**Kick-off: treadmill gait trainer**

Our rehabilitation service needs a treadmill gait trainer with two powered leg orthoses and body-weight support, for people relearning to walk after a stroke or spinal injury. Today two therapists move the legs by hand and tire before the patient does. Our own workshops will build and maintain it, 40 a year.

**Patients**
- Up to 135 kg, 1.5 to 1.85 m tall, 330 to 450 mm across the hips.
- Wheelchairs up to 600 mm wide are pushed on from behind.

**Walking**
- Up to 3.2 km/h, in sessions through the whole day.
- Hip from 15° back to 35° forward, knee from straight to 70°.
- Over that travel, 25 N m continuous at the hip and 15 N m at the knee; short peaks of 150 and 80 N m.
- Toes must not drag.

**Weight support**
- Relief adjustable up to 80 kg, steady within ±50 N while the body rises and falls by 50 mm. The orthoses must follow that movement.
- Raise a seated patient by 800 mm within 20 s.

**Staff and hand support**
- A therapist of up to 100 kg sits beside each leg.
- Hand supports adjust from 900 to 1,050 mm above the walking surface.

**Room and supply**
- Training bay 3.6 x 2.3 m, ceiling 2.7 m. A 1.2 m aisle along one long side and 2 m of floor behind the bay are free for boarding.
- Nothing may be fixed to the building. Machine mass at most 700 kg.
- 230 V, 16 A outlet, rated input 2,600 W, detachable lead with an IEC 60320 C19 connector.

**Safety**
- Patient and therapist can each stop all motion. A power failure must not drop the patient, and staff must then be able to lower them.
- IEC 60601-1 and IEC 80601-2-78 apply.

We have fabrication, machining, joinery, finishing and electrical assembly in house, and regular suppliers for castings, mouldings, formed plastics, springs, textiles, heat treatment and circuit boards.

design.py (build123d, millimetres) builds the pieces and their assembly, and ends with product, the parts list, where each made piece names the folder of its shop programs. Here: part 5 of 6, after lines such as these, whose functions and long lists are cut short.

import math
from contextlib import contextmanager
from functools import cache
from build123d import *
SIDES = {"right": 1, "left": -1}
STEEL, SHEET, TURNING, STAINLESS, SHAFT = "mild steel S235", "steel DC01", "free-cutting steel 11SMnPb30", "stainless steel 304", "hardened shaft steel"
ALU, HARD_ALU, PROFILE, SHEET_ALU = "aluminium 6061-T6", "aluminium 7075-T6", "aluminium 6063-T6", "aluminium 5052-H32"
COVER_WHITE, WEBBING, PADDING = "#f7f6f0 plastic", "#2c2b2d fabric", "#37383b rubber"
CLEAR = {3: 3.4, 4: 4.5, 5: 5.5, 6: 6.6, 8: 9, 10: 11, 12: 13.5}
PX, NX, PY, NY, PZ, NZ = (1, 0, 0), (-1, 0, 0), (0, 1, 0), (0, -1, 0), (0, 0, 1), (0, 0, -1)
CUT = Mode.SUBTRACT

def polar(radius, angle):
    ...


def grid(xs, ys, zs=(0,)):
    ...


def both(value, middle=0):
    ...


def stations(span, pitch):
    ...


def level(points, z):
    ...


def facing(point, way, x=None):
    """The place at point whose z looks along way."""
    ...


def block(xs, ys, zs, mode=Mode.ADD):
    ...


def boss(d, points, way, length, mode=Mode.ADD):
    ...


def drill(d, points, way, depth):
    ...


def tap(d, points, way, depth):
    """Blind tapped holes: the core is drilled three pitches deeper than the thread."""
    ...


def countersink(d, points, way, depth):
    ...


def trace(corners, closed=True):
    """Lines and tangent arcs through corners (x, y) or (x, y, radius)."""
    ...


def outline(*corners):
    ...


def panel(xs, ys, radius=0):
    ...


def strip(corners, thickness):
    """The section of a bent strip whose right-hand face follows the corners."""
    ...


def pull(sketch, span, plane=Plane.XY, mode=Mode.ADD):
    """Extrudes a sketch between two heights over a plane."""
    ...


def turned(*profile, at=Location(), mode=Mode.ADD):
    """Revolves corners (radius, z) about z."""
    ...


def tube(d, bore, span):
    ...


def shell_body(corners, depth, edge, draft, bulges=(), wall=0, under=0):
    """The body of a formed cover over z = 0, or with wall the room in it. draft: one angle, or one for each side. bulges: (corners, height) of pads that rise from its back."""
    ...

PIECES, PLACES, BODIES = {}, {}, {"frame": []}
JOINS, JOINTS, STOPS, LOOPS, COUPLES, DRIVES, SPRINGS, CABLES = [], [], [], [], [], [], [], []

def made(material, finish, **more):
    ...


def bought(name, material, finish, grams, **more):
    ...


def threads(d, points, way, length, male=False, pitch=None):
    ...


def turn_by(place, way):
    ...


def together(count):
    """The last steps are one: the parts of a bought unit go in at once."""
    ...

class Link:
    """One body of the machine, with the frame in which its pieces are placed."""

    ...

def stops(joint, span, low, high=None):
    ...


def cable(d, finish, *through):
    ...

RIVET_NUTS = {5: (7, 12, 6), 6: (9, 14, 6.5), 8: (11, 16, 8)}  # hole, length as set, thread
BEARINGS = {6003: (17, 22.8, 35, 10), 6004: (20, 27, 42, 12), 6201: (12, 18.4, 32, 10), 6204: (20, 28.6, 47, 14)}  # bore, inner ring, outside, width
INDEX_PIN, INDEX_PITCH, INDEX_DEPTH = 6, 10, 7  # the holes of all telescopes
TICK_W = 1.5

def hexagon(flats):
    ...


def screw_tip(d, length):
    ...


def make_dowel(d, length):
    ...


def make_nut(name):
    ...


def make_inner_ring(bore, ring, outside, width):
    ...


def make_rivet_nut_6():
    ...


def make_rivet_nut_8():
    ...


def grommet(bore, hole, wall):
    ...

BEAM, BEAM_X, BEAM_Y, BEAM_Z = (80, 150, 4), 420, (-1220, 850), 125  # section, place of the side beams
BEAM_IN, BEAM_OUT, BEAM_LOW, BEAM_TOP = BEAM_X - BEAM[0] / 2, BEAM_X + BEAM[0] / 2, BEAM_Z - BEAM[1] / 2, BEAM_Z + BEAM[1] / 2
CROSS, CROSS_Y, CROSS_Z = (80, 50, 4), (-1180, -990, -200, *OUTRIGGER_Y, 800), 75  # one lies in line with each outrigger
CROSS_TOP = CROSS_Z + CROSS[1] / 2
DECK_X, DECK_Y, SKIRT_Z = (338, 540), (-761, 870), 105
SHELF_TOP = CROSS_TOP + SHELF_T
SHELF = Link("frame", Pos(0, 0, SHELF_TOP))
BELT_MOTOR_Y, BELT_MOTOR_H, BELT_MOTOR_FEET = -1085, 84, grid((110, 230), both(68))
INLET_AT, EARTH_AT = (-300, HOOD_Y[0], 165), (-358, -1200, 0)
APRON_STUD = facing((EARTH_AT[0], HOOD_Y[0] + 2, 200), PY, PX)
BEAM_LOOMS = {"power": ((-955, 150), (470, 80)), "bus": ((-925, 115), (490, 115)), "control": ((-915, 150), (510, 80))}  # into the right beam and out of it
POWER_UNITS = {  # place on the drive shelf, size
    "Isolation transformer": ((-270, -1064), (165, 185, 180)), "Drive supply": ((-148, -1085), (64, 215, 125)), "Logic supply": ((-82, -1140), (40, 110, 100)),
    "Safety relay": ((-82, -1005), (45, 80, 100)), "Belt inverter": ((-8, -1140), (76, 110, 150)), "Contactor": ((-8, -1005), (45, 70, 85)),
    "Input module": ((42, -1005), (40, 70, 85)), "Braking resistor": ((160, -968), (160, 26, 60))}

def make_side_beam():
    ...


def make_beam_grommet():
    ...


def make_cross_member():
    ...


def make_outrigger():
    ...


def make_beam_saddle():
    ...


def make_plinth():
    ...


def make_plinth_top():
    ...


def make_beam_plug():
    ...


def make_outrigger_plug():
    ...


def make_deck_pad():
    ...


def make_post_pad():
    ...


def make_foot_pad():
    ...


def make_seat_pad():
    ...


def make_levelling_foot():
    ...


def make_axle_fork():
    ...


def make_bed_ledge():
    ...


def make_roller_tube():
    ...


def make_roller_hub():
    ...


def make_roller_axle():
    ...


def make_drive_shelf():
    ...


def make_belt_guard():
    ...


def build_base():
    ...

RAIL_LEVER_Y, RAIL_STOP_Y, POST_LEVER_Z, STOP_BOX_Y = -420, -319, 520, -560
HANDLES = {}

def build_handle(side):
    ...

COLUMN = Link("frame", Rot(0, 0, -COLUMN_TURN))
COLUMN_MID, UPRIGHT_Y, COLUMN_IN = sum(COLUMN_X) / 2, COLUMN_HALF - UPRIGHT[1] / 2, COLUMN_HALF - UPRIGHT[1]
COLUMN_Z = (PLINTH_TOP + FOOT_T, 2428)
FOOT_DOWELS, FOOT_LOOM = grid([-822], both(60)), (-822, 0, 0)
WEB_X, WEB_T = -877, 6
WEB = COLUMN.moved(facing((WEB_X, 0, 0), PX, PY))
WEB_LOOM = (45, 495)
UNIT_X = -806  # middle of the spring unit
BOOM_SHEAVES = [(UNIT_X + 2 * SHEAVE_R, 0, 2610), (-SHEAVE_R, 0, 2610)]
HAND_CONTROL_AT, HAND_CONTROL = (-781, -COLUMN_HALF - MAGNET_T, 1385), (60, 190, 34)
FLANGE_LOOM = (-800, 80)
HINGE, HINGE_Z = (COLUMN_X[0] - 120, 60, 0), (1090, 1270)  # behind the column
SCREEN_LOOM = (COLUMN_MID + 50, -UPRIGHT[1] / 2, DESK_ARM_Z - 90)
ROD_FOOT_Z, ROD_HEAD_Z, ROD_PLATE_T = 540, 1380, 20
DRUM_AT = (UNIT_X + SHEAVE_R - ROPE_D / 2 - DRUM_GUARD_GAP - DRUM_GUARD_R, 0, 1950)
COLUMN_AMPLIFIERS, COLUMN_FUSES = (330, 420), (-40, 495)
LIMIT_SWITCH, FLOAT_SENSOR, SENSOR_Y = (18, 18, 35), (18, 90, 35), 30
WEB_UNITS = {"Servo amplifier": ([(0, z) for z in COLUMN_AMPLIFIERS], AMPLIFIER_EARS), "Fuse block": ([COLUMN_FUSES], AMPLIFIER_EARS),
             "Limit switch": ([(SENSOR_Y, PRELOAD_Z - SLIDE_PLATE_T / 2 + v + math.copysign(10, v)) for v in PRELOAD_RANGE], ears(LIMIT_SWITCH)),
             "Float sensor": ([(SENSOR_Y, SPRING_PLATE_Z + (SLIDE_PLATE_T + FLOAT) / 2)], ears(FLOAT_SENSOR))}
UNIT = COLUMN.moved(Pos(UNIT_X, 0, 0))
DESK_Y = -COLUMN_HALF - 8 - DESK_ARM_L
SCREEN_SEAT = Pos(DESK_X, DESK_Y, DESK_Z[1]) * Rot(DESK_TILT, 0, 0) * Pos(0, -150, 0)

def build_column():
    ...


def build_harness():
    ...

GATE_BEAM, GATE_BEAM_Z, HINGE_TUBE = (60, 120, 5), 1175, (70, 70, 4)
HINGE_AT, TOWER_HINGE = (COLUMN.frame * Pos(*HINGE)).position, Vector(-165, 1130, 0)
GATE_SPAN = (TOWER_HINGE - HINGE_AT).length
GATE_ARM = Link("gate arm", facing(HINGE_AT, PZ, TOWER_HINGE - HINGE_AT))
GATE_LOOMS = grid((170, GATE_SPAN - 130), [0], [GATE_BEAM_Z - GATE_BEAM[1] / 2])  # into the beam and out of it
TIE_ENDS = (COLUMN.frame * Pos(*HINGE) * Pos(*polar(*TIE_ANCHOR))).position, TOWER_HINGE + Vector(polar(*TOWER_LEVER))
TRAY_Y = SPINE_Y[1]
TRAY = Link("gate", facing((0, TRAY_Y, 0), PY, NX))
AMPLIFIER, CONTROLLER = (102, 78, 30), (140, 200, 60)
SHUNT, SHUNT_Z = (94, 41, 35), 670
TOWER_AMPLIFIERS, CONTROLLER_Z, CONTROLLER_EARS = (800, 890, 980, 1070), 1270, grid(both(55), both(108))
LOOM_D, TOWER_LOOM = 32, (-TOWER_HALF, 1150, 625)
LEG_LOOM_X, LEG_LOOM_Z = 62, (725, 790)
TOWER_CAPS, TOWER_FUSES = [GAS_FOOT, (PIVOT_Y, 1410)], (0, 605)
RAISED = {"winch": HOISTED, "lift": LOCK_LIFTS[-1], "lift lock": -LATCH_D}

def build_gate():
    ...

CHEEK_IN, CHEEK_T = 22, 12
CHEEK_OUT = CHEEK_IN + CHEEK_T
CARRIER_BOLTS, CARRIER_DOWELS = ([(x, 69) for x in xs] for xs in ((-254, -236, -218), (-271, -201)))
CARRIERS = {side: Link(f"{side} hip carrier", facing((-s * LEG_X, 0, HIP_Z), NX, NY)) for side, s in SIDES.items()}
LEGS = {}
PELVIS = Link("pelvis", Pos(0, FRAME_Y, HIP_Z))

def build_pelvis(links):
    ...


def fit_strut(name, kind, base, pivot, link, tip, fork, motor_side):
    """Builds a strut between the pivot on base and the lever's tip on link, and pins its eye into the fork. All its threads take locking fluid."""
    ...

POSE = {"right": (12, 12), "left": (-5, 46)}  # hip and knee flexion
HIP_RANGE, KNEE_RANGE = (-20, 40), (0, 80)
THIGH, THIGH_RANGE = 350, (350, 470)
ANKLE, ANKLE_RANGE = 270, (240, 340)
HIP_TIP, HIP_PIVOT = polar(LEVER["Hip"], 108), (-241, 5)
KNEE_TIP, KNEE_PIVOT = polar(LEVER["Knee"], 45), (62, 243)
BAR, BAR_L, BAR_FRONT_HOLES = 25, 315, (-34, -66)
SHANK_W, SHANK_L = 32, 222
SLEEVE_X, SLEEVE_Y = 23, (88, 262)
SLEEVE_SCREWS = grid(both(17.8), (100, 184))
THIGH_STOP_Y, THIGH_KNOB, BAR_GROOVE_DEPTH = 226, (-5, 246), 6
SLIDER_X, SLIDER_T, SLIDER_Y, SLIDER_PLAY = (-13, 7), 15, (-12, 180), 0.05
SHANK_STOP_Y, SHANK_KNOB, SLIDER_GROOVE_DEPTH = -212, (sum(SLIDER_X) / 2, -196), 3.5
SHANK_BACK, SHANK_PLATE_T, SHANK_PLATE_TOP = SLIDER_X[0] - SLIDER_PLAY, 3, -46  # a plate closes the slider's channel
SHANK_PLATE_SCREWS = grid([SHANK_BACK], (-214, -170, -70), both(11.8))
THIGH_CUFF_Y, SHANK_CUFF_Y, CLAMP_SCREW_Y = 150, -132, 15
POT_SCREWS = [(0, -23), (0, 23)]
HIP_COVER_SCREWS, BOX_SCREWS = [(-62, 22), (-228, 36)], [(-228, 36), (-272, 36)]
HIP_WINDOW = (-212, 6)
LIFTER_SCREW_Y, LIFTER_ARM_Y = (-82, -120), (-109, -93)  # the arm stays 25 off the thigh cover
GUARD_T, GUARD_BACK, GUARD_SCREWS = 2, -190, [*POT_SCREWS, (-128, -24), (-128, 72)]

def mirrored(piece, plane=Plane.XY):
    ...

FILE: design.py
POT = "conductive plastic potentiometer 5 k, flange 46, shaft 6 with a 3 mm blade"


@bought(POT, "PBT-GF30", "#3a4a66 plastic", 22)
def make_potentiometer():
    with BuildPart() as part:
        pull(panel((-6, 6), (-28, 28), 5), (0, 3))
        boss(28, [(0, 0, 0)], PZ, 13)
        drill(6.1, [(0, 0, 0)], PZ, 8.1)
        drill(CLEAR[4], level(POT_SCREWS, 0), PZ, 3)
    return part.part


@bought(POT, STAINLESS, "stainless steel", 4)
def make_potentiometer_shaft():
    with BuildPart() as part:
        boss(6, [(0, 0, -8)], PZ, 16)
        for s in (-1, 1):
            block(both(3), (s * 1.48, s * 3), (-8, -1), CUT)
    return part.part


@made(SHEET_ALU, "#b5aa9a anodised aluminium")
def make_hip_guard():
    _, nose, crown, ridge, _, _, heel, throat = HIP_OUTLINE
    (back, _), _, (_, brow), _ = HIP_NOTCHES[0][0]
    with BuildPart() as part:  # shuts the hip cover toward the patient
        pull(outline((back, -32, 6), (30, -32, 28), (nose[0], brow - 6, 20), nose, crown, ridge, (GUARD_BACK, ridge[1] - 1.5, 6), (GUARD_BACK, -95, 6), heel, throat, (back, -51, 6)), (0, GUARD_T))
        drill(CLEAR[4], level(GUARD_SCREWS, 0), PZ, GUARD_T)
        drill(RIVET_NUTS[5][0], [HIP_STRAP_SCREW], PZ, GUARD_T)
        for y in (46, 56, 66):
            pull(panel((-70, -20), both(1.5, y), 1.5), (0, GUARD_T), mode=CUT)
    return part.part


@made("foam", PADDING)
def make_hip_pad():
    with BuildPart() as part:
        pull(panel((-100, 28), (-32, 32), 26), (0, 20))
    return part.part


# ---------------------------------------------------------------- leg covers

COVER_WALL, COVER_DRAFT, COVER_EDGE, COVER_HALF, COVER_SEAM = 3.3, 3, 22, 52, 0.6
THIGH_OUTLINE = [(-42, -66, 62), (84, -66, 62), (160, 90, 300), (158, 205, 150), (135, 292, 45), (72, 310, 70), (12, 275, 35), (8, 224, 14), (-42, 212, 28)]
KNEE_BULGE = ([(-27, -47, 50), (77, -47, 50), (77, 61, 50), (-27, 61, 50)], 7)
CUFF_BULGE = ([(88, 92, 22), (134, 92, 22), (134, 222, 22), (88, 222, 22)], 6)
HIP_OUTLINE = [(60, -64, 48), (62, 28, 26), (22, 79, 26), (-130, 102, 300), (-306, 98, 38), (-306, -72, 58), (-125, -108, 32), (-84, -48, 24)]
HIP_DRAFTS = (3, 10.5, 6, 3, 10, 3, 3, 3)  # the brow, the second side, is a wedge that falls toward the outside
HIP_BULGE_AT, HIP_BULGE_HALF = (-17, 2), 44
HIP_BULGE = ([(HIP_BULGE_AT[0] + sx * HIP_BULGE_HALF, HIP_BULGE_AT[1] + sy * HIP_BULGE_HALF, 41) for sx, sy in ((-1, -1), (1, -1), (1, 1), (-1, 1))], 7)
STANDOFF_L, SPOT_FACE = 15, (9, 0.3)  # a formed wall varies, so the screws' seats are faced
HIP_COVER_TOP = CHEEK_OUT + STANDOFF_L + COVER_WALL
HIP_RIM = 33  # the hip cover reaches this far inside the leg's plane
THIGH_OUTER = dict(corners=THIGH_OUTLINE, depth=COVER_HALF, edge=COVER_EDGE, draft=COVER_DRAFT, bulges=[KNEE_BULGE])
THIGH_INNER = {**THIGH_OUTER, "bulges": [CUFF_BULGE]}
HIP_SHELL = dict(corners=HIP_OUTLINE, depth=COVER_HALF + HIP_RIM, edge=COVER_EDGE, draft=HIP_DRAFTS, bulges=[HIP_BULGE])
THIGH_NOTCHES = [([(-26, 200), (26, 200), (26, 292), (-26, 292)], CHEEK_IN + 1.5), ([(-60, -80), (43, -80), (43, 32), (-60, 32)], SHANK_W / 2 + 2)]  # sleeve, shank: it stays 25 off the rear edge
HIP_NOTCHES = [([(-58, -80), (80, -80), (80, 18), (-58, 18)], HIP_RIM + 28)]
THIGH_PLUG, HIP_PLUG = (55, 150, COVER_HALF), (*HIP_BULGE_AT, HIP_SHELL["depth"] + HIP_BULGE[1])
BROW_ENDS = [Vector(corner[:2]) for corner in HIP_OUTLINE[1:3]]
BROW = Plane((BROW_ENDS[0] + BROW_ENDS[1]) / 2, (BROW_ENDS[1] - BROW_ENDS[0]).cross(Vector(PZ)), BROW_ENDS[0] - BROW_ENDS[1])  # on the rim: x out of the brow, y across the cover, z down the brow
HIP_STRAP_W, HIP_STRAP_SHIFT, HIP_STRAP_TAIL = 25, (-9, -2), (36, 155)  # its place on the brow, inside and outside; the free end's length and angle
HIP_STRAP_SCREW = BROW.from_local_coords((-18, 0, HIP_STRAP_SHIFT[0]))
COVER_SCREW_Z, COVER_BAR_T, COVER_BAR_SCREWS = 11, 10, (-58, -70)
VENT_X, VENT_Y, VENT_W, VENT_FLOOR = (62, 70, 78, 86), (282, 291), 4, 38
ROD_Z, CLAMP_H, CLAMP_HALF = 9, 26, 16


def on_outline(edge, y):
    """The place on a straight of the thigh cover's rim at height y; its x points outward."""
    (x0, y0, _), (x1, y1, _) = THIGH_OUTLINE[edge:edge + 2]
    return Pos(x0 + (x1 - x0) * (y - y0) / (y1 - y0), y) * Rot(0, 0, math.degrees(math.atan2(y1 - y0, x1 - x0)) - 90)


def on_wall(z):
    """From such a place to the drafted wall at height z, looking outward."""
    lean = math.radians(COVER_DRAFT)
    return facing((-abs(z) * math.tan(lean), 0, z), (math.cos(lean), 0, math.copysign(math.sin(lean), z)))


COVER_SEATS = [on_outline(3, 245), on_outline(1, 14)]
GROMMET_SEAT, GROMMET_Z = on_outline(4, 300), 13


def formed(shell, notches=(), wall=COVER_WALL, seam=0):
    add(shell_body(**shell, under=-seam / 2))
    add(shell_body(**shell, wall=wall, under=1), mode=CUT)
    for corners, height in notches:
        pull(outline(*corners), (-1, height), mode=CUT)


def pierce(d, place, depth=8):
    drill(d, [(place * Pos(0, 0, 2)).position], turn_by(place, NZ), depth)


@made("ABS", COVER_WHITE)
def make_thigh_outer_cover_right():
    with BuildPart() as part:
        formed(THIGH_OUTER, THIGH_NOTCHES, seam=COVER_SEAM)
        for seat in COVER_SEATS:
            pierce(CLEAR[4], seat * on_wall(COVER_SCREW_Z))
        drill(16, [(0, THIGH_CUFF_Y, COVER_HALF)], NZ, 8)
        drill(ROD_D + 3, [(-45, THIGH_CUFF_Y, CHEEK_IN + ROD_Z)], PX, 15)
        drill(12, [THIGH_PLUG], NZ, 8)
        with BuildSketch(Plane.XY.offset(VENT_FLOOR)), Locations(*[(x, sum(VENT_Y) / 2) for x in VENT_X]):
            SlotCenterToCenter(VENT_Y[1] - VENT_Y[0], VENT_W, rotation=90)
        extrude(amount=COVER_HALF, mode=CUT)
    return part.part


@made("ABS", COVER_WHITE)
def make_thigh_outer_cover_left():
    return mirrored(make_thigh_outer_cover_right())


@made("ABS", COVER_WHITE)
def make_thigh_inner_cover_left():
    with BuildPart() as part:
        formed(THIGH_INNER, THIGH_NOTCHES, seam=COVER_SEAM)
        for seat in COVER_SEATS:
            pierce(CLEAR[4], seat * on_wall(COVER_SCREW_Z))
        pierce(16, GROMMET_SEAT * on_wall(GROMMET_Z))
    return part.part


@made("ABS", COVER_WHITE)
def make_thigh_inner_cover_right():
    return mirrored(make_thigh_inner_cover_left())


@made("ABS", COVER_WHITE)
def make_hip_cover_right():
    with BuildPart() as part:
        formed(HIP_SHELL, HIP_NOTCHES)
        for d, depth in ((CLEAR[4], 8), SPOT_FACE):
            drill(d, level(HIP_COVER_SCREWS, HIP_SHELL["depth"]), NZ, depth)
        drill(12, [HIP_PLUG], NZ, 8)
    return part.part


@made("ABS", COVER_WHITE)
def make_hip_cover_left():
    return mirrored(make_hip_cover_right())


@made("fabric", "#151517 fabric")
def make_hip_strap_right():
    depth, guard, (first, last) = HIP_SHELL["depth"], HIP_SHELL["depth"] - HIP_COVER_TOP - CHEEK_OUT - GUARD_T, HIP_STRAP_SHIFT
    knee = Vector(0.3 - (depth - 6.5) * math.tan(math.radians(HIP_DRAFTS[1])), depth - 6.5)
    line = [tuple(knee + Vector(polar(*HIP_STRAP_TAIL))), (knee.X, knee.Y, COVER_EDGE), (STRAP_T + 0.5, guard, STRAP_T), (-27, guard)]
    middle = [(-20, first), (6, first), (depth - 24, last), (2 * depth, last)]
    with BuildPart() as part:
        pull(strip(line, STRAP_T), both(40), BROW)
        pull(outline(*[(u, z - HIP_STRAP_W / 2) for u, z in middle], *[(u, z + HIP_STRAP_W / 2) for u, z in middle[::-1]]), both(100), Plane(BROW.origin, PZ, BROW.x_dir), Mode.INTERSECT)
        drill(CLEAR[5], [HIP_STRAP_SCREW], NZ, 10)
    return part.part


@made("fabric", "#151517 fabric")
def make_hip_strap_left():
    return mirrored(make_hip_strap_right())


@made(ALU, "aluminium")
def make_cover_bar():
    lean = math.radians(COVER_DRAFT)
    ridge = -COVER_WALL / math.cos(lean)
    eave = ridge - 18 * math.tan(lean)
    with BuildPart() as part:  # reaches round the knee motor
        pull(outline((ridge, 0), (eave, 18), (-6, 29), (-19, CHEEK_OUT + 7), (-76, CHEEK_OUT + 7), (-76, CHEEK_OUT), (-40, CHEEK_OUT), (-14, 22), (-14, -18), (eave, -18)), both(COVER_BAR_T / 2), Plane.XZ)
        drill(CLEAR[4], grid(COVER_BAR_SCREWS, [0], [CHEEK_OUT]), PZ, 7)
        for z in both(COVER_SCREW_Z):
            pierce(4, on_wall(z), 20)
    return part.part


@bought("rubber grommet, bore 12, hole 16, wall 3", "rubber", "black rubber", 2)
def make_cover_grommet():
    return grommet(12, 16, COVER_WALL)


TIE_Z = 50  # over the grommet


@bought("cable tie 2.5 x 100, cut short", "PA6", "white plastic", 0.2, flexible=True)
def make_cable_tie():
    with BuildPart() as part:
        tube(12, 10, both(1.25))
        block((5.5, 9.5), both(2.3), both(2.3))
    return part.part


def standoff(d, length, flats):
    with BuildPart() as part:
        pull(hexagon(flats), (0, length))
        turned(*screw_tip(d, 2 * d), (d / 2, 0), (0, 0))
        drill(d, [(0, 0, length)], NZ, min(length - 1, 3 * d))
    return part.part


@bought("hexagon standoff M4 x 15, male and female", "zinc steel", "zinc steel", 5, threads=threads(4, [(0, 0, 0)], NZ, 8, True) + threads(4, [(0, 0, STANDOFF_L)], NZ, 12))
def make_cover_standoff():
    return standoff(4, STANDOFF_L, 7)


# ---------------------------------------------------------------- cuffs and foot lifters

ROD_D, ROD_FLATS, ROD_BEND, ROD_BACK, ROD_ACROSS = 14, 12, 21, 140, 210  # long enough for a thigh shell of 200 inside its liner
ROD_STOP_X = ROD_BACK - 8  # a screw's head here keeps the rod from leaving its clamp
ROD_LINE = Plane.XZ * trace([(ROD_BACK, 0), (0, 0, ROD_BEND), (0, -ROD_ACROSS)], False)
ROD_TICKS, ROD_TICK_DEPTH = stations((10 - ROD_ACROSS, -90), 10), 0.3
CUFFS = {"Thigh": (67, 68, 8, 128), "Calf": (53, 62, 5, 120), "Ankle": (45, 50, 0, 120)}  # the shell's inner radius, height, forward of the link, inward of it
SHELL_T = {"Thigh": 6, "Calf": 4, "Ankle": 4}
LINER_T, STRAP_T, CUFF_TIP, CUFF_FLAT = 5, 2, 10, 13
CUFF_SCREWS, CUFF_ROD_X, CUFF_BLOCK = grid(both(7.5), both(15)), 12, (12.5, 22)  # half its width and height
CROSSBAR_X, CROSSBAR_Y, CROSSBAR_T, CROSSBAR_H = 143, -66, 8, 24
LIFTER_Z, LIFTER_HALF, LIFTER_BUFFER, CROSSBAR_PLATE_T = (45, 175), 12, (70, sum(LIFTER_ARM_Y) / 2), 3
LIFTER_T, LIFTER_EYE_Y, LIFTER_SPRING_L, EYELET_D = 1.5, -214, 96, 6


@made("alloy steel 42CrMo4", "nickel")
def make_cuff_rod():
    with BuildPart() as part:  # hardened and tempered; its two flats key it in clamp and block
        sweep(Face(Wire.make_circle(ROD_D / 2, Plane.YZ.offset(ROD_BACK))), ROD_LINE)
        block((-ROD_D, ROD_BACK), both(ROD_FLATS / 2), (-ROD_ACROSS, ROD_D), Mode.INTERSECT)
        for _, y, z in grid([0], both(ROD_FLATS / 2), ROD_TICKS):
            block(both(ROD_D), both(ROD_TICK_DEPTH, y), both(TICK_W / 2, z), CUT)
        drill(4, [(ROD_STOP_X, 0, -ROD_D)], PZ, 2 * ROD_D)
    return part.part


def rod_seat(span, base):
    """The broached hole for a cuff rod along x, and the thread of the lever that presses on it."""
    pull(Pos(0, base + ROD_Z) * (Face(Wire.make_circle(ROD_D / 2 + 0.05)) & panel(both(ROD_FLATS / 2 + 0.05), both(ROD_D))), span, Plane.YZ, CUT)
    drill(6, [(0, 0, base + ROD_Z)], PZ, CLAMP_H)


@made(HARD_ALU, "aluminium")
def make_rod_clamp():
    with BuildPart() as part:
        pull(panel(both(CLAMP_HALF), both(21), 3), (0, CLAMP_H))
        for s in (-1, 1):
            block(both(CLAMP_HALF), (s * 10, s * 21), (14, CLAMP_H), CUT)
        rod_seat(both(CLAMP_HALF), 0)
        drill(CLEAR[5], grid([0], both(CLAMP_SCREW_Y)), PZ, CLAMP_H)
    return part.part


@made(HARD_ALU, "aluminium")
def make_ankle_clamp():
    half, (back, front) = SHANK_W / 2, SLIDER_X
    with BuildPart() as part:
        pull(panel((back - 8, half), (-half, half + CLAMP_H), 2), both(12), Plane.XZ)
        rod_seat((back - 8, half), half)
        block((back - SLIDER_PLAY, front + SLIDER_PLAY), both(12), both(SLIDER_T / 2 + SLIDER_PLAY), CUT)
        drill(CLEAR[6], [(0, 0, 0)], PX, half)
    return part.part


@made(ALU, "aluminium")
def make_cuff_block():
    with BuildPart() as part:
        pull(panel(*map(both, CUFF_BLOCK), 3), (0, CUFF_ROD_X - ROD_Z + CLAMP_H))
        rod_seat(both(CUFF_BLOCK[0]), CUFF_ROD_X - ROD_Z)
        tap(4, CUFF_SCREWS, PZ, 11)
    return part.part


def cuff_line(r, tip):
    return [(tip, r), (-r, r, r - CUFF_FLAT), (-r, -r, r - CUFF_FLAT), (tip, -r)]


def cuff_shell(name):
    radius, height = CUFFS[name][:2]
    screws = [(-radius, y, z) for y, z, _ in CUFF_SCREWS]
    with BuildPart() as part:
        pull(strip(cuff_line(radius + SHELL_T[name], CUFF_TIP), SHELL_T[name]), both(height / 2))
        drill(CLEAR[4], screws, NX, SHELL_T[name])
        countersink(9, screws, NX, 2.5)
    return part.part


def cuff_liner(name):
    radius, height = CUFFS[name][:2]
    with BuildPart() as part:  # stands 3 proud of the shell's edges
        pull(strip(cuff_line(radius, CUFF_TIP + 3), LINER_T), both(height / 2 + 3))
    return part.part


def cuff_strap(name):
    radius, height = CUFFS[name][:2]
    r, end = radius + SHELL_T[name] + STRAP_T, CUFF_BLOCK[0] + 0.1
    with BuildPart() as part:  # laps the shell as far as its block
        pull(strip([(-r, -end), (-r, -r, r - CUFF_FLAT), (r + 8, -r, r - 6), (r + 8, r, r - 6), (-r, r, r - CUFF_FLAT), (-r, end)], STRAP_T), both(height / 2 + 3))
    return part.part


@made(ALU, "black anodised aluminium")
def make_thigh_cuff_shell():
    return cuff_shell("Thigh")


@made("foam", PADDING)
def make_thigh_cuff_liner():
    return cuff_liner("Thigh")


@made("fabric", "#151517 fabric")
def make_thigh_cuff_strap():
    return cuff_strap("Thigh")


@made(ALU, "black anodised aluminium")
def make_calf_cuff_shell():
    return cuff_shell("Calf")


@made("foam", PADDING)
def make_calf_cuff_liner():
    return cuff_liner("Calf")


@made("fabric", "#151517 fabric")
def make_calf_cuff_strap():
    return cuff_strap("Calf")


@made(ALU, "black anodised aluminium")
def make_ankle_cuff_shell():
    return cuff_shell("Ankle")


@made("foam", PADDING)
def make_ankle_cuff_liner():
    return cuff_liner("Ankle")


@made("fabric", "#151517 fabric")
def make_ankle_cuff_strap():
    return cuff_strap("Ankle")


@made(ALU, "aluminium")
def make_lifter_arm():
    root, (top, low) = SHANK_W / 2, LIFTER_SCREW_Y
    with BuildPart() as part:
        pull(outline((root, top + 5), (root, low - 6), (root + 8, low - 6, 2), (root + 8, LIFTER_ARM_Y[0], 6), (CROSSBAR_X, LIFTER_ARM_Y[0], 26), (CROSSBAR_X, CROSSBAR_Y + 12), (CROSSBAR_X - 14, CROSSBAR_Y + 12, 3),
                     (CROSSBAR_X - 14, LIFTER_ARM_Y[1], 10), (root + 8, LIFTER_ARM_Y[1], 6), (root + 8, top + 5)), both(LIFTER_HALF))
        drill(CLEAR[5], grid([root], LIFTER_SCREW_Y), PX, 8)
        drill(8, [(CROSSBAR_X, CROSSBAR_Y, 0)], NX, 14)
    return part.part


@bought("self-adhesive rubber buffer 14 x 3", "rubber", "black rubber", 0.5)
def make_lifter_buffer():
    with BuildPart() as part:
        turned((0, 0), (7, 0), (7, 3, 2), (0, 3))
    return part.part


@made(HARD_ALU, "aluminium")
def make_crossbar_plate():
    with BuildPart() as part:
        pull(panel((-18, 24), both(CROSSBAR_H / 2), 3), (0, CROSSBAR_PLATE_T))
        Hole(CLEAR[8] / 2)
    return part.part


@made(HARD_ALU, "aluminium")
def make_lifter_crossbar():
    with BuildPart() as part:
        pull(panel((-18, 194), both(CROSSBAR_H / 2), 3), (0, CROSSBAR_T))
        pull(panel((26, 184), both(4), 4), (0, CROSSBAR_T), mode=CUT)
        Hole(CLEAR[8] / 2)
    return part.part


@made("fabric", WEBBING)
def make_lifter_strap():
    front, (low, top) = CROSSBAR_X + CROSSBAR_T, both(CROSSBAR_H / 2 + LIFTER_T, CROSSBAR_Y)
    with BuildPart() as part:
        pull(strip([(front - 0.1, low - 30), (CROSSBAR_X, low - 2, 12), (CROSSBAR_X, top, LIFTER_T), (front, top, LIFTER_T), (front, LIFTER_EYE_Y - 9)], LIFTER_T), both(12.5))
        drill(EYELET_D, [(front, LIFTER_EYE_Y, 0)], PX, LIFTER_T)
    return part.part


@made("fabric", WEBBING)
def make_lifter_tail():
    with BuildPart() as part:
        pull(strip([(0, 0), (0, -25, 60), (22, -100, 200), (24, -160)], LIFTER_T), both(12.5))
    return part.part


@bought("one-piece eyelet, hole 5, rim 10, nickel plated", "brass C260", "nickel", 0.5)
def make_eyelet():
    r, grip = EYELET_D / 2, LIFTER_T / 2
    with BuildPart() as part:
        turned((r - 0.5, -grip - 0.5), (5, -grip - 0.5), (5, -grip), (r, -grip), (r, grip), (5, grip), (5, grip + 0.5), (r - 0.5, grip + 0.5))
    return part.part


@bought("ladder lock buckle for 25 mm webbing", "acetal (POM)", "black plastic", 5)
def make_ladder_buckle():
    with BuildPart() as part:
        pull(panel(both(16), both(20), 4), (0, 5))
        for y in (-11, 0, 11):
            block(both(13), both(3, y), (0, 5), CUT)
    return part.part


@bought("extension spring 1.5 x 20 x 96 with closed loops, 0.3 N/mm, to 50 N", "stainless spring steel 301", "stainless steel", 22)
def make_lifter_spring():
    r, pitch, coils = 9.2, 2.2, 24.25  # the quarter turn crosses the two loops
    helix = Edge.make_helix(pitch, pitch * coils, r, center=(0, 0, -(LIFTER_SPRING_L + pitch * coils) / 2))
    edges, loops = [helix], []
    for end, s, across in ((1, 1, PX), (0, -1, PY)):
        centre = Vector(0, 0, s * (LIFTER_SPRING_L / 2 - r) - LIFTER_SPRING_L / 2)
        loops.append(Solid.make_torus(r, 0.8, Plane(origin=centre, z_dir=across, x_dir=Vector(across).cross(Vector(PZ)))))
        edges.append(Edge.make_spline([helix @ end, centre - Vector(0, 0, s * r)], [(helix % end) * s, across]))
    path = Wire(edges)
    with BuildPart() as part:
        sweep(Face(Wire.make_circle(0.75, Plane(origin=path @ 0, z_dir=path % 0))), path)
        add(loops)
    return part.part


@made("fabric", "#151517 fabric")
def make_foot_sling():
    half = (LIFTER_Z[1] - LIFTER_Z[0] + LIFTER_T) / 2
    with BuildPart() as part:
        pull(strip([(-half, 9), (-half, -48, 38), (half, -48, 38), (half, 9)], LIFTER_T), both(25))
        drill(EYELET_D, [(-half, 0, 0)], PX, 2 * half)
    return part.part

def fit_cuff(name, side, link, y, base):
    """A cuff on its bent rod, in the clamp that stands on base at height y of the link. Shells of other sizes slide onto the rod with their blocks."""
    s, (radius, _, forward, inward) = SIDES[side], CUFFS[name]
    back = forward - radius - SHELL_T[name]
    cuff, centre = link.moved(facing((back, y, -s * inward), NX, PZ)), facing((forward, y, -s * inward), PY, PX)
    with link.group(f"{side} {name.lower()} cuff", NX, 120):
        link.put("Cuff rod", facing((back - CUFF_ROD_X, y, s * (base + ROD_Z)), (0, 0, s), PX))
        cuff.put("Cuff block", way=(-s, 0, 0), travel=80)
        cuff.put("Cuff lever", Pos(0, 0, CUFF_ROD_X + ROD_D / 2 + 20) * Rot(0, 0, -90))
        shell = link.put(f"{name} cuff shell", centre, way=PX)
        cuff.screws("Sunk", 4, 12, level(CUFF_SCREWS, -SHELL_T[name]), NZ)
        link.put(f"{name} cuff liner", centre, way=PX, travel=100, glue=shell)
        link.put(f"{name} cuff strap", centre, step={"in_place": "wound"}, glue=shell)  # on hook tape that is glued to the shell; one end opens
    link.screws("Cap", 4, 12, [(back - CUFF_ROD_X + ROD_STOP_X, y, s * (base + ROD_Z + ROD_D / 2))], (0, 0, s), 30)
    link.put("Cuff lever", facing((0, y, s * (base + ROD_Z + ROD_D / 2 + 20)), (0, 0, s), PY if name == "Calf" else NY))


def fit_foot_lifter(s, shank):
    shank.put("Lifter buffer", facing((*LIFTER_BUFFER, s * LIFTER_HALF), (0, 0, s)), glue=shank.put("Lifter arm", way=PX))
    shank.screws("Cap", 5, 16, grid([SHANK_W / 2 + 8], LIFTER_SCREW_Y), PX)
    bar = shank.put("Lifter crossbar", facing((CROSSBAR_X, CROSSBAR_Y, 0), PX, (0, 0, -s)))
    front = CROSSBAR_X + CROSSBAR_T
    shank.put("Crossbar plate", facing((front, CROSSBAR_Y, 0), PX, (0, 0, -s)))
    shank.screws("Button", 8, 25, [(front + CROSSBAR_PLATE_T, CROSSBAR_Y, 0)], PX)
    x, play = front + LIFTER_T / 2, 1.6
    low = LIFTER_EYE_Y - LIFTER_SPRING_L - 2 * play
    sling = shank.put("Foot sling", facing((x, low, -s * sum(LIFTER_Z) / 2), NX, PZ), way=PX)
    for z in LIFTER_Z:
        band = shank.put("Lifter strap", (0, 0, -s * z), step={"in_place": "tied"}, tie=bar)
        shank.put("Ladder buckle", facing((front + LIFTER_T, CROSSBAR_Y - 45, -s * z), PX, PZ), sew=band)
        shank.put("Lifter tail", (front + LIFTER_T, CROSSBAR_Y - 65, -s * z), way=PX, sew=band)
        eyelets = [shank.put("Eyelet", facing((x, y, -s * z), way), travel=20, crimp=cloth) for y, way, cloth in ((LIFTER_EYE_Y, PX, band), (low, PZ, sling))]
        shank.put("Lifter spring", facing((x, LIFTER_EYE_Y - play, -s * z), PY, PZ), step={"in_place": "opened"}, linked=eyelets)


# ---------------------------------------------------------------- junction box on the inside of each hip

BOX_X, BOX_HALF, BOX_Y, BOX_H, BOX_WALL = -250, 56, (-118, 48), 36, 4
LID_SCREWS = grid(both(BOX_HALF - 6), (BOX_Y[0] + 6, BOX_Y[1] - 6))
BOARD_Y, BOARD_W, BOARD_L, BOARD_T, BOARD_Z = -50, 92, 72, 1.6, 10
BOARD_SCREWS = grid(both(41), both(31))
SOCKET_X, SOCKET_Z = 20, 20


@made(ALU, "#b5aa9a anodised aluminium")
def make_junction_box():
    (low, high), inner = BOX_Y, BOX_HALF - BOX_WALL
    with BuildPart() as part:
        pull(panel(both(BOX_HALF), BOX_Y, 5), (0, BOX_H))
        half = [(inner - 14, low + 6, 8), (inner, low + 20, 8), (inner, high - 18, 8), (inner - 14, high - BOX_WALL, 8)]
        pull(outline(*half, *[(-x, y, r) for x, y, r in half[::-1]]), (BOX_WALL, BOX_H), mode=CUT)
        posts = [(x, y + BOARD_Y, 0) for x, y, _ in BOARD_SCREWS]
        boss(7, posts, PZ, BOARD_Z)
        drill(3, posts, PZ, BOARD_Z)
        drill(24, grid(both(HIP_WINDOW[0] - BOX_X), [HIP_WINDOW[1]]), PZ, BOX_WALL)
        drill(CLEAR[4], [(x - BOX_X, y, 0) for x, y in BOX_SCREWS], PZ, BOX_WALL)
        tap(4, level(LID_SCREWS, BOX_H), NZ, 10)
        drill(20, grid(both(SOCKET_X), [low], [SOCKET_Z]), PY, 6)
    return part.part


@made(SHEET_ALU, "#b5aa9a anodised aluminium")
def make_junction_lid():
    with BuildPart() as part:
        pull(panel(both(BOX_HALF), BOX_Y, 5), (0, 2))
        drill(CLEAR[4], LID_SCREWS, PZ, 2)
        for y in range(-90, -40, 12):
            pull(panel(both(25), both(2, y), 2), (0, 2), mode=CUT)
    return part.part


@made("FR4", "green")
def make_sensor_board():
    with BuildPart() as part:  # bridge amplifiers for the two force sensors
        pull(panel(both(BOARD_W / 2), both(BOARD_L / 2)), (0, BOARD_T))
        drill(3.2, BOARD_SCREWS, PZ, BOARD_T)
    return part.part


@bought("circular panel socket M23 on a thread M20 x 1.5, keyed, 19 signal or 6 power poles of 28 A", "brass C360", "nickel", 48,
        threads=threads(20, [(0, 0, 0)], NZ, 9, True, 1.5) + threads(23, [(0, 0, 4)], PZ, 9, True, 1))
def make_loom_socket():
    with BuildPart() as part:
        pull(hexagon(25), (0, 4))
        turned((0, -9), (10, -9), (10, 0), (11.5, 0), (11.5, 13), (9, 13), (9, 5), (0, 5))
    return part.part


@bought("circular cable plug M23 with screw ring, keyed", "brass C360", "black plastic", 75, threads=threads(23, [(0, 0, 4)], PZ, 9, pitch=1))
def make_loom_plug():
    with BuildPart() as part:
        turned((11.5, 4), (13.5, 4), (13.5, 18), (12, 19), (12, 40), (8, 52), (0, 52), (0, 13), (11.5, 13))
    return part.part


def fit_junction_box(box):
    box.put("Junction box")
    box.screws("Cap", 4, 12, [(x - BOX_X, y, BOX_WALL) for x, y in BOX_SCREWS], travel=45)
    sockets = [facing(p, NY) for p in grid(both(SOCKET_X), BOX_Y[:1], [SOCKET_Z])]
    box.put("Loom socket", *sockets)
    box.put("Loom plug", *sockets)
    box.put("Sensor board", (0, BOARD_Y, BOARD_Z))
    box.screws("Cap", 3, 8, [(x, y + BOARD_Y, BOARD_Z + BOARD_T) for x, y, _ in BOARD_SCREWS], travel=40)
    box.put("Junction lid", (0, 0, BOX_H))
    box.screws("Button", 4, 10, level(LID_SCREWS, BOX_H + 2))


# ---------------------------------------------------------------- one leg

def fit_joint(kind, cheeks, s, fixed, moving, hub, pivot):
    """Shaft, bearings, both cheeks and the potentiometer of a hip or a knee."""
    outward, screw_way = facing((0, 0, 0), (0, 0, s), PX), PX if kind == "Hip" else NX
    shaft = moving.put("Joint shaft", outward)
    moving.screws("Set", 6, 10, [Vector(screw_way) * 18.5], screw_way, 20)
    for z, hand in ((1, "right"), (-1, "left")):
        way = (0, 0, z)
        moving.put(f"{kind} shaft spacer", facing((0, 0, z * hub / 2), way))
        _, ring = moving.bearing(6003, facing((0, 0, z * CHEEK_IN), way), fixed, press=shaft)
        plate = fixed.put(f"{cheeks} cheek {hand}", (0, 0, z * CHEEK_IN), way=way, press=ring)
        fixed.put("Trunnion bush", facing((*pivot, z * CHEEK_IN), way), press=plate)
    seat = outward * Pos(0, 0, CHEEK_OUT)
    fixed.put("Potentiometer", seat)
    moving.put("Potentiometer shaft", seat)
    together(2)
    fixed.moved(seat).screws("Button", 4, 10, level(POT_SCREWS, 3))


def build_leg(side):
    s, (hip, knee), out = SIDES[side], POSE[side], (0, 0, SIDES[side])
    carrier = CARRIERS[side]
    bar = carrier.moved(Rot(0, 0, hip), f"{side} thigh bar")
    thigh = bar.moved(Pos(0, -THIGH), f"{side} thigh")
    shank = thigh.moved(Rot(0, 0, -knee), f"{side} shank")
    ankle = shank.moved(Pos(0, -ANKLE), f"{side} shank slider")
    with carrier.group(f"{side} leg", out, 14, [(320, 0, 0), (0, 200, 0)]):
        inner = bar.put("Thigh bar")
        hip_strut = fit_strut(f"{side} hip", "Hip", carrier, HIP_PIVOT, bar, HIP_TIP, inner, -1)
        fit_joint("Hip", "Hip", s, carrier, bar, BAR, HIP_PIVOT)
        spacer = carrier.put("Hip spacer", way=PY)
        for spot in level(CARRIER_DOWELS, s * (CHEEK_OUT - 80)):
            carrier.hard_pin(8, 80, spot, out, spacer)
        fit_junction_box(carrier.moved(facing((BOX_X, 0, -s * CHEEK_OUT), (0, 0, -s), (-s, 0, 0))))
        thigh.put("Thigh sleeve", way=NY, travel=240)
        thigh_stop = thigh.screws("Button", 5, 16, [(-SLEEVE_X, THIGH_STOP_Y, 0)], NX)
        thigh_pin = thigh.locked_plunger(f"{side} thigh pin", facing((*THIGH_KNOB, s * CHEEK_IN), out), CHEEK_IN - BAR / 2)
        with thigh.group(f"{side} knee", PX, 60):
            bone = shank.put("Shank")
            knee_strut = fit_strut(f"{side} knee", "Knee", thigh, KNEE_PIVOT, shank, KNEE_TIP, bone, 1)
        fit_joint("Knee", "Thigh", s, thigh, shank, SHANK_W, KNEE_PIVOT)
        for z in (1, -1):
            thigh.screws("Cap", 5, 20, level(SLEEVE_SCREWS, z * CHEEK_OUT), (0, 0, z))
        slider = ankle.put("Shank slider", way=NX)
        shank.put("Shank plate", way=NX)
        shank.screws("Button", 4, 12, [(x - SHANK_PLATE_T, y, z) for x, y, z in SHANK_PLATE_SCREWS], NX)
        shank_stop = shank.screws("Button", 5, 12, [(SHANK_W / 2, SHANK_STOP_Y, 0)], PX)
        shank_pin = shank.locked_plunger(f"{side} shank pin", facing((*SHANK_KNOB, s * SHANK_W / 2), out), (SHANK_W - SLIDER_T) / 2)
        ankle.put("Ankle clamp", facing((0, 0, 0), out, PX), way=NY)
        ankle.screws("Button", 6, 20, [(SHANK_W / 2, 0, 0)], PX)
        for link, y, base in ((thigh, THIGH_CUFF_Y, CHEEK_IN), (shank, SHANK_CUFF_Y, SHANK_W / 2)):
            link.put("Rod clamp", facing((0, y, s * base), out, PX))
            link.screws("Cap", 5, 22, grid([0], both(CLAMP_SCREW_Y, y), [s * (base + 14)]), out)
        fit_foot_lifter(s, shank)
        for seat in COVER_SEATS:
            thigh.moved(seat).put("Cover bar", facing((0, 0, 0), out, PX))
            thigh.moved(seat).screws("Cap", 4, 16, grid(COVER_BAR_SCREWS, [0], [s * (CHEEK_OUT + 7)]), out)
        cover = thigh.put(f"Thigh outer cover {side}", way=out)
        with thigh.group(f"{side} inner cover", (0, 0, -s), 60):
            thigh.put(f"Thigh inner cover {side}")
            thigh.put("Cover grommet", GROMMET_SEAT * on_wall(-s * GROMMET_Z))
        thigh.put("Cable tie", GROMMET_SEAT * on_wall(-s * GROMMET_Z) * Pos(0, 0, TIE_Z), step={"in_place": "tied"})
        for place in (seat * on_wall(z) for seat in COVER_SEATS for z in both(COVER_SCREW_Z)):
            thigh.standard("Washer M4", "ISO7089 M4", place, travel=14)
            thigh.moved(place).screws("Button", 4, 12, [(0, 0, 0.8)])
        fit_cuff("Thigh", side, thigh, THIGH_CUFF_Y, CHEEK_IN)
        thigh.put("Hole plug 12", facing((*THIGH_PLUG[:2], s * THIGH_PLUG[2]), out), snap=cover)  # over the cuff rod's stop screw
        fit_cuff("Calf", side, shank, SHANK_CUFF_Y, SHANK_W / 2)
        fit_cuff("Ankle", side, ankle, 0, SHANK_W / 2)
    carrier.screws("Cap", 8, 90, level(CARRIER_BOLTS, s * CHEEK_OUT), out)
    carrier.put("Cover standoff", *[facing(p, out) for p in level(HIP_COVER_SCREWS, s * CHEEK_OUT)])
    rim = HIP_COVER_TOP - HIP_SHELL["depth"]
    carrier.put("Hole plug 12", facing((*HIP_PLUG[:2], s * (rim + HIP_PLUG[2])), out), snap=carrier.put(f"Hip cover {side}", (0, 0, s * rim), way=out, travel=90))
    carrier.screws("Button", 4, 10, level(HIP_COVER_SCREWS, s * (HIP_COVER_TOP - SPOT_FACE[1])), out)
    guard = carrier.put("Hip guard", (0, 0, -s * (CHEEK_OUT + GUARD_T / 2) - GUARD_T / 2), way=(0, 0, -s), travel=30)
    carrier.screws("Button", 4, 10, level(GUARD_SCREWS, -s * (CHEEK_OUT + GUARD_T)), (0, 0, -s))
    carrier.put("Hip pad", (0, 0, -s * (CHEEK_OUT + GUARD_T + 10) - 10), way=(0, 0, -s), travel=30, glue=guard)  # on self-adhesive hook and loop
    anchor = carrier.moved(facing(HIP_STRAP_SCREW - Vector(0, 0, s * (CHEEK_OUT + GUARD_T)), (0, 0, -s)))
    anchor.rivet_nuts(5, [(0, 0, 0)], PZ, guard)
    carrier.put(f"Hip strap {side}", (0, 0, s * rim), step={"in_place": "threaded"})
    anchor.put("Webbing washer", (0, 0, STRAP_T), travel=20)
    anchor.screws("Button", 5, 16, [(0, 0, STRAP_T + 1)])

    bar.joint(f"{side} hip", "hinge", carrier, PZ, [a - hip for a in HIP_RANGE])
    shank.joint(f"{side} knee", "hinge", thigh, NZ, [a - knee for a in KNEE_RANGE])
    for name, link, on, span, pin, stop, rod in ((f"{side} thigh", thigh, bar, [v - THIGH for v in THIGH_RANGE], thigh_pin, thigh_stop, inner),
                                                 (f"{side} shank", ankle, shank, [v - ANKLE for v in ANKLE_RANGE], shank_pin, shank_stop, slider)):
        link.joint(name + " length", "slide", on, NY, span, holds_by=[pin, rod], after={**RAISED, name + " pin": INDEX_PIN})
        stops(name + " length", span, (rod, stop))
    LEGS[side] = carrier, thigh, hip_strut, knee_strut


# ---------------------------------------------------------------- wiring

GREY_LEAD, BLACK_LEAD, EARTH_LEAD = "#b9bec4 rubber", "black rubber", "#9bc53d plastic"
BOARD_PLUGS = {"loom": (0, -29), "hip force": (-28, 28), "hip angle": (-15, 28), "hip encoder": (2, 28), "knee encoder": (24, 28), "knee sensors": (24, 17)}


def lead(d, finish, *corners, bend=5):
    """A cable in straight runs between corners (body, point), each rounded over so many diameters; a slack corner sweeps as wide as it can."""
    spots = [Vector(corner[1]) for corner in corners]
    runs = [b - a for a, b in zip(spots, spots[1:])]
    room = [run.length * (0.95 if i in (0, len(runs) - 1) else 0.48) for i, run in enumerate(runs)]
    back = [0, *[min(a, b) if "slack" in corner else min(a, b, bend * d) for corner, a, b in zip(corners[1:], room, room[1:])], 0]
    through = []
    for i, way in enumerate(run.normalized() for run in runs):
        through += [[corners[j][0], [round(v, 2) for v in spots[j] + way * (s * back[j])], [round(v, 4) for v in way]] for j, s in ((i, 1), (i + 1, -1))]
    cable(d, finish, *through)


def slack(corners):
    return [(*corner, "slack") for corner in corners]


def terminal(tray, spot, size, along, rise=30):
    """From a screw of a unit's terminal strip straight up from it."""
    x, y = spot[0] + along, spot[1] - size[1] / 2 + 10
    return tray.at((x, y, size[2]), (x, y, size[2] + rise))


def coiled_lead(finish, start, top, hang, turns, *corners):
    """A 5 mm lead that hangs from top in coils, and goes on in straight runs."""
    frame, pitch = Link("frame"), 13
    coil = [frame.via(Vector(top) + Vector(hang) * (pitch * k / 3) + Vector(*polar(7, 120 * k)), Vector(*polar(1, 120 * k + 90), -0.3)) for k in range(3 * turns + 1)]
    x, y, z = coil[-1][1]
    lead(5, finish, *frame.at((x - 6, y + 8, z - 20)), *corners, bend=12)
    CABLES[-1]["through"][:0] = [start, *coil]


def wire_machine():
    frame, gate = Link("frame"), Link("gate")

    def shelf(name, along, z=285):
        spot, size = POWER_UNITS[name]
        return terminal(SHELF, spot, size, along, z - SHELF_TOP - size[2])

    def column(i, along, rise=40):
        return terminal(WEB, (0, COLUMN_AMPLIFIERS[i]), AMPLIFIER, along, rise)

    def tower(i, along, rise=28):
        return terminal(TRAY, (0, TOWER_AMPLIFIERS[i]), AMPLIFIER, along, rise)

    def inlet(along, z):
        x, y = INLET_AT[0] + along, INLET_AT[1] + 40
        return frame.at((x, y, INLET_AT[2]), (x, y + 16, INLET_AT[2]), (x, y + 16, z))

    def fuses(tray, along, rise):
        return terminal(tray, COLUMN_FUSES if tray is WEB else TOWER_FUSES, SHUNT, along, rise)

    for along, colour in ((10, "brown plastic"), (20, "blue plastic")):
        lead(3.5, colour, *inlet(along, 312), *shelf("Isolation transformer", along - 75, 312)[::-1])
    stud = SHELF.moved(Pos(*EARTH_AT))
    lead(3.5, EARTH_LEAD, *inlet(-20, 135), *stud.at((0, 36, 4), (0, 20, 4)))
    lead(3.5, EARTH_LEAD, *frame.moved(APRON_STUD).at((0, 20, 4), (0, 38, 4)), *stud.at((0, 0, 32), (0, 0, 14)))
    lead(3.5, EARTH_LEAD, *stud.at((0, 0, 14), (0, 8, 40), (0, 8, 200)), *shelf("Isolation transformer", -75, 310)[::-1])
    lead(3.5, EARTH_LEAD, *stud.at((0, 0, 14), (12, 0, 30), (150, -4, 30), (318, -4, 175)), *shelf("Belt inverter", -32, 285)[::-1])
    for d, (a, x1), (b, x2), z in ((7, ("Isolation transformer", 70), ("Drive supply", -20), 308), (6, ("Isolation transformer", 50), ("Logic supply", -11), 312),
                                   (7, ("Isolation transformer", 25), ("Belt inverter", -23), 319), (5, ("Logic supply", 0), ("Safety relay", -6), 235),
                                   (4, ("Safety relay", 14), ("Contactor", -15), 228), (4, ("Safety relay", 8), ("Belt inverter", -14), 282),
                                   (10, ("Drive supply", 18), ("Contactor", -3), 290), (6, ("Belt inverter", 9), ("Braking resistor", -60), 312),
                                   (4, ("Logic supply", 10), ("Input module", -4), 272), (5, ("Input module", -12), ("Safety relay", -16), 300)):
        lead(d, BLACK_LEAD, *shelf(a, x1, z), *shelf(b, x2, z)[::-1])
    lead(5, GREY_LEAD, *shelf("Belt inverter", 1, 282), *shelf("Input module", 4, 282)[::-1])
    for d, finish, along, x in ((3.5, EARTH_LEAD, 32, 160), (9, BLACK_LEAD, 24, 130), (5, BLACK_LEAD, 16, 100)):
        lead(d, finish, *shelf("Belt inverter", along, 300), *frame.at((x, BELT_MOTOR_Y, 300), (x, BELT_MOTOR_Y, SHELF_TOP + BELT_MOTOR_H + 54)))

    def to_column(loom, s, top=255):
        (near, high), (far, low), x, rise = *BEAM_LOOMS[loom], -BEAM_X + 8 * s, (FOOT_LOOM[0], 8 * s)
        return [*frame.at((-150, near, top), (-290, near, high), (x, near, high), (x, far, low), (-BEAM_OUT - 25, far, low), (-BEAM_OUT - 65, far, CROSS_Z), (-600, far, CROSS_Z)),
                *COLUMN.at((*rise, CROSS_TOP), (*rise, 265))]

    def to_tower(side, drop=0):
        """The looms run through the gate beam, and along both its hinge lines, where they only twist."""
        y, z, entry = WEB_LOOM[0] + side, WEB_LOOM[1] - drop, TOWER_LOOM[2] - drop
        (near, _, under), (far, _, _) = GATE_LOOMS
        run = [(-drop, 640), (-drop, 800 + drop), (near - drop, under - 120 + drop), (near - drop, GATE_BEAM_Z + drop), (far + drop, GATE_BEAM_Z + drop),
               (far + drop, under - 110 + drop), (GATE_SPAN + drop, 880 + drop)]
        return [*COLUMN.at((WEB_X + 70, y, z), (HINGE[0] - drop, y, z)), *GATE_ARM.at(*[(x, side, height) for x, height in run]),
                *gate.at((TOWER_HINGE.X - drop, TOWER_LOOM[1] + side, entry), (2 * side - 50, TOWER_LOOM[1] + side, entry))]

    def controller(along, rise):
        return terminal(TRAY, (0, CONTROLLER_Z), CONTROLLER, along, rise)

    lead(10, BLACK_LEAD, *shelf("Contactor", 12, 255), *to_column("power", -1), *COLUMN.at((WEB_X + 115, -30, 320)), *fuses(WEB, 10, 80)[::-1], bend=3)
    lead(10, BLACK_LEAD, *fuses(WEB, 36, 40), *to_tower(-6), *fuses(TRAY, 10, 45)[::-1])
    lead(10, GREY_LEAD, *shelf("Safety relay", 1, 268), *to_column("control", 1), *COLUMN.at((WEB_X + 110, 40, 330)), *to_tower(6), *gate.at((12, 1188, 720)), *controller(-12, 30)[::-1], bend=3)
    lead(5, GREY_LEAD, *shelf("Belt inverter", -7, 308), *frame.at((-15, -925, 308)), *to_column("bus", 0, 308), *COLUMN.at((WEB_X + 110, 20, 330)), *to_tower(3, 8), *gate.at((-5, 1188, 720)), *controller(5, 30)[::-1])
    for i in range(2):
        lead(6, BLACK_LEAD, *fuses(WEB, 12 * i - 14, 55 - 20 * i), *column(i, -6, 60 - 20 * i)[::-1])
    lead(6, GREY_LEAD, *column(0, 20), *column(1, 20)[::-1])
    lead(5, GREY_LEAD, *column(1, 30), *to_tower(-3, 8), *tower(0, 0, 20)[::-1])
    for i in range(4):
        lead(6, BLACK_LEAD, *fuses(TRAY, 18 + 7 * i, 35 + 7 * i), *tower(i, 11 + 7 * i, 40 + 7 * i)[::-1])
        lead(4, GREY_LEAD, *tower(i, -33, 60 - 5 * i), *controller(-33 - 5 * i, 30 - 5 * i)[::-1])
    for i in range(3):
        lead(6, GREY_LEAD, *tower(i, -18 - 7 * (i % 2)), *tower(i + 1, -18 - 7 * (i % 2))[::-1])
    lead(5, BLACK_LEAD, *fuses(TRAY, -30, 20), *terminal(TRAY, (0, SHUNT_Z), SHUNT, -30, 20)[::-1])
    lead(6, GREY_LEAD, *tower(3, -25, 56), *controller(-25, 26)[::-1])

    for k, (y, z) in enumerate(WEB_UNITS["Float sensor"][0] + WEB_UNITS["Limit switch"][0]):
        lead(4, GREY_LEAD, *WEB.at((y + LIMIT_SWITCH[0] / 2, z, 8), (92 + 5 * k, z, 8), (92 + 5 * k, 370, 8)), *column(0, 36 - 5 * k, 30 + 5 * k)[::-1])
    lead(4, GREY_LEAD, *COLUMN.moved(Pos(*DRUM_AT)).at((-20, 84, 67), (-20, 106, 67)), *WEB.at((107, DRUM_AT[2], 8), (107, 460, 8)), *column(1, 42, 25)[::-1])
    for i, s, (x, y, z) in ((0, -1, (UNIT_X, -24, ROD_HEAD_Z + 240)), (1, -1, (DRUM_AT[0] - 18, 35, DRUM_AT[2] - 220))):
        for k, finish in enumerate((BLACK_LEAD, GREY_LEAD)):
            lane = WEB_X + 10 + 8 * (2 * i + k)
            lead(6, finish, *column(i, -42 + 10 * k, 25 + 8 * k), *COLUMN.at((lane, s * 112, COLUMN_AMPLIFIERS[i] + 40), (lane, s * 112, z - 80), (x, s * 100, z + 12 * k), (x, y, z + 12 * k)))
    x, _, z = BOOM_SHEAVES[1]
    lead(4, GREY_LEAD, *COLUMN.at((x, 30, z), (x, 55, z), (*FLANGE_LOOM, z - 20), (*FLANGE_LOOM, COLUMN_Z[1] - 40), (-865, 112, 2060), (-865, 112, 380)), *column(0, 42, 25)[::-1])
    x, y, z = SCREEN_LOOM
    lead(6, BLACK_LEAD, *COLUMN.moved(SCREEN_SEAT).at((100, 145, 20), (100, 200, 20)), *COLUMN.at((x, DESK_Y + 70, z), (x, 21 - COLUMN_IN, z), (x, 21 - COLUMN_IN, 480)), *column(1, -18, 60)[::-1], bend=3)

    def to_shelf(k, name, along):
        x, y, z = -345 + 8 * k, -935 - 7 * k, 280 + 7 * k
        return [*frame.at((x - 15, -300, 20), (x, y, 20), (x, y, z), (-150, y, z)), *shelf(name, along, z)[::-1]]

    handle, control = HANDLES["right"], COLUMN.moved(facing(HAND_CONTROL_AT, NY, PX) * Pos(0, -HAND_CONTROL[1] / 2, 0))
    top = handle.point(-50, STOP_BOX_Y, -80)
    coiled_lead(BLACK_LEAD, handle.via((-24, STOP_BOX_Y, -42), NX), top, (-0.1, 0, -1), 44, *frame.at(*grid([-DECK_X[1] - 40], top[1:2], (200, 20))), *to_shelf(0, "Safety relay", -11))
    top = control.point(0, -40, 26)
    coiled_lead(GREY_LEAD, control.via((0, 0, 18), NY), top, NZ, 72, *frame.at(*grid(top[:1], [top[1] - 60], (240, 20))), *to_shelf(1, "Input module", 12))

    for n, (side, s) in enumerate(SIDES.items()):
        for d, source, (dx, dz), socket in ((6, tower(2 * n, s * 42), (-4, -4), SOCKET_X - 3), (6, tower(2 * n + 1, s * 42, 36), (4, -4), SOCKET_X + 3),
                                            (8, controller(s * 60, 28), (0, 4), -SOCKET_X)):
            x, y = -s * LEG_LOOM_X + dx, source[1][1][1]
            low, high = (z + dz for z in LEG_LOOM_Z)
            below, plug = CARRIERS[side].at(*[(BOX_X + socket, BOX_Y[0] - drop, -s * (CHEEK_OUT + SOCKET_Z)) for drop in (230, 52)])
            lead(d, GREY_LEAD, *source, *gate.at((x, y, low + 30), (x, TRAY_Y + 20, low), (x, 1065, low), (x, 1015, high)),
                 *slack([*gate.at((x, 860, high), (s * 30 + dx, 640, 520 + dz + 10 * s)), below]), plug)


def wire_leg(side):
    s, (carrier, thigh, (hip, hip_rod), (knee, knee_rod)) = SIDES[side], LEGS[side]

    def inward(link, *points):
        return link.at(*[(x, y, -s * z) for x, y, z in points])

    def board(name):
        x, y = BOARD_PLUGS[name]
        return inward(carrier, *[(BOX_X - s * x, BOARD_Y + y, CHEEK_OUT + z) for z in (BOARD_Z + BOARD_T, 29)])

    def socket(x):
        return inward(carrier, *[(BOX_X + x, BOX_Y[0] + y, CHEEK_OUT + z) for y, z in ((9, SOCKET_Z), (24, SOCKET_Z + 6))])

    def window(angle, depth=17.5):
        x, y, _ = Vector(HIP_WINDOW) + Vector(polar(7, angle))
        return inward(carrier, (x, y, CHEEK_OUT + 26), (x, y, depth))

    def flank(link, z, radius, reach=14):
        """Onto the side of a motor or sensor that faces the patient."""
        face = -s * math.copysign(1, Vector(link.way(PY)).dot(Vector(carrier.way(PZ))))
        return link.at((0, face * (radius + reach), z), (0, face * radius, z))

    def to_thigh(k):
        x, y = polar(3, 120 * k)
        gland = thigh.moved(GROMMET_SEAT * on_wall(-s * GROMMET_Z))
        return [*window(50 * k), *inward(carrier, (-150, 18 + 5 * k, 17.5), (14, 18 + 5 * k, 17.5), (48, 3 + 3.5 * k, 14 - 3 * k)),
                *slack(inward(carrier, (100, 28 + 4 * k, -25), (135, 90 + 8 * k, -60 - 12 * k)) + gland.at((x, y, 125 + 10 * k))), *gland.at((x, y, TIE_Z), (x, y, -14))]

    lead(7, GREY_LEAD, *socket(-SOCKET_X), *board("loom")[::-1])
    lead(5, GREY_LEAD, *socket(SOCKET_X - 3), *window(230, 16), *inward(carrier, (-122, -2, 16)), *hip.at((6, 0, 28), (6, 0, 0)), bend=3)
    lead(4, GREY_LEAD, *board("hip encoder"), *window(310), *inward(carrier, (-136, 4, 17.5)), *hip.at((-6, 0, 19), (-6, 0, 0)), bend=3)
    lead(3, GREY_LEAD, *board("hip force"), *window(150), *inward(carrier, (-170, 62, 17.5)),
         *slack(inward(carrier, (-150, 84, 17.5), (-12, 66, 17.5), (-12, 40, 17.5))), *flank(hip_rod, -33, 12, 5.5))
    lead(4, GREY_LEAD, *board("hip angle"), *window(90), *inward(carrier, (-212, 46, 17.5), (-212, 46, -17.5), (-212, 8, -17.5), (-212, 8, -42), (-14, 0, -42)))
    for k, (d, source, z, radius) in enumerate(((5, socket(SOCKET_X + 3), -29, 20), (4, board("knee encoder"), -6, 16))):
        lead(d, GREY_LEAD, *source, *to_thigh(k), *inward(thigh, (114 + 6 * k, 262, 33)), *flank(knee, z, radius), bend=3)
    lead(4, GREY_LEAD, *board("knee sensors"), *to_thigh(2), *inward(thigh, (84, 287, -8), (56, 272, -41), (50, 210, -41), (76, 180, -41), (76, 100, -41), (36, 45, -41), (36, 0, -41), (14, 0, -41)))
    lead(3, GREY_LEAD, *inward(thigh, (10, 10, -41), (30, 30, -41), (56, 108, -41), (56, 108, -18)),
         *slack(inward(thigh, (135, 132, -18), (125, 62, -18))), *flank(knee_rod, -33, -12, -6))


# ---------------------------------------------------------------- the machine

if __name__ == "__main__":
    build_base()
    build_column()
    build_pelvis(build_gate())
    for which in SIDES:
        build_handle(which)
    build_harness()
    wire_machine()
    for which in SIDES:
        wire_leg(which)

    assembly = Compound(children=[
        *[at * make_side_beam() for at in PLACES["Side beam"]],  # Side beam
        *[at * make_cross_member() for at in PLACES["Cross member"]],  # Cross member
        *[at * make_outrigger() for at in PLACES["Outrigger"]],  # Outrigger
        *[at * make_beam_saddle() for at in PLACES["Beam saddle"]],  # Beam saddle
        *[at * make_plinth() for at in PLACES["Plinth"]],  # Plinth
        *[at * make_plinth_top() for at in PLACES["Plinth top"]],  # Plinth top
        *[at * make_drive_shelf() for at in PLACES["Drive shelf"]],  # Drive shelf
        *[at * make_belt_guard() for at in PLACES["Belt guard"]],  # Belt guard
        *[at * make_foot_pad() for at in PLACES["Foot pad"]],  # Foot pad
        *[at * make_bed_ledge() for at in PLACES["Bed ledge"]],  # Bed ledge
        *[at * make_axle_fork() for at in PLACES["Axle fork"]],  # Axle fork
        *[at * make_deck_pad() for at in PLACES["Deck pad"]],  # Deck pad
        *[at * make_post_pad() for at in PLACES["Post pad"]],  # Post pad
        *[at * make_seat_pad() for at in PLACES["Seat pad"]],  # Seat pad
        *[at * make_nut("Thin nut M16") for at in PLACES["Thin nut M16"]],  # Thin nut M16
        *[at * make_levelling_foot() for at in PLACES["Levelling foot"]],  # Levelling foot
        *[at * make_rivet_nut_6() for at in PLACES["Rivet nut 6"]],  # Rivet nut 6
        *[at * make_rivet_nut_8() for at in PLACES["Rivet nut 8"]],  # Rivet nut 8
        *[at * make_beam_plug() for at in PLACES["Beam plug"]],  # Beam plug
        *[at * make_outrigger_plug() for at in PLACES["Outrigger plug"]],  # Outrigger plug
        *[at * make_beam_grommet() for at in PLACES["Beam grommet"]],  # Beam grommet
        *[at * make_roller_tube() for at in PLACES["Roller tube"]],  # Roller tube
        *[at * make_roller_axle() for at in PLACES["Roller axle"]],  # Roller axle
        *[at * make_roller_hub() for at in PLACES["Roller hub"]],  # Roller hub
        *[at * make_dowel(6, 16) for at in PLACES["Dowel 6x16"]],  # Dowel 6x16
        *[at * make_inner_ring(*BEARINGS[6204]) for at in PLACES["Bearing 6204 inner"]],  # Bearing 6204 inner
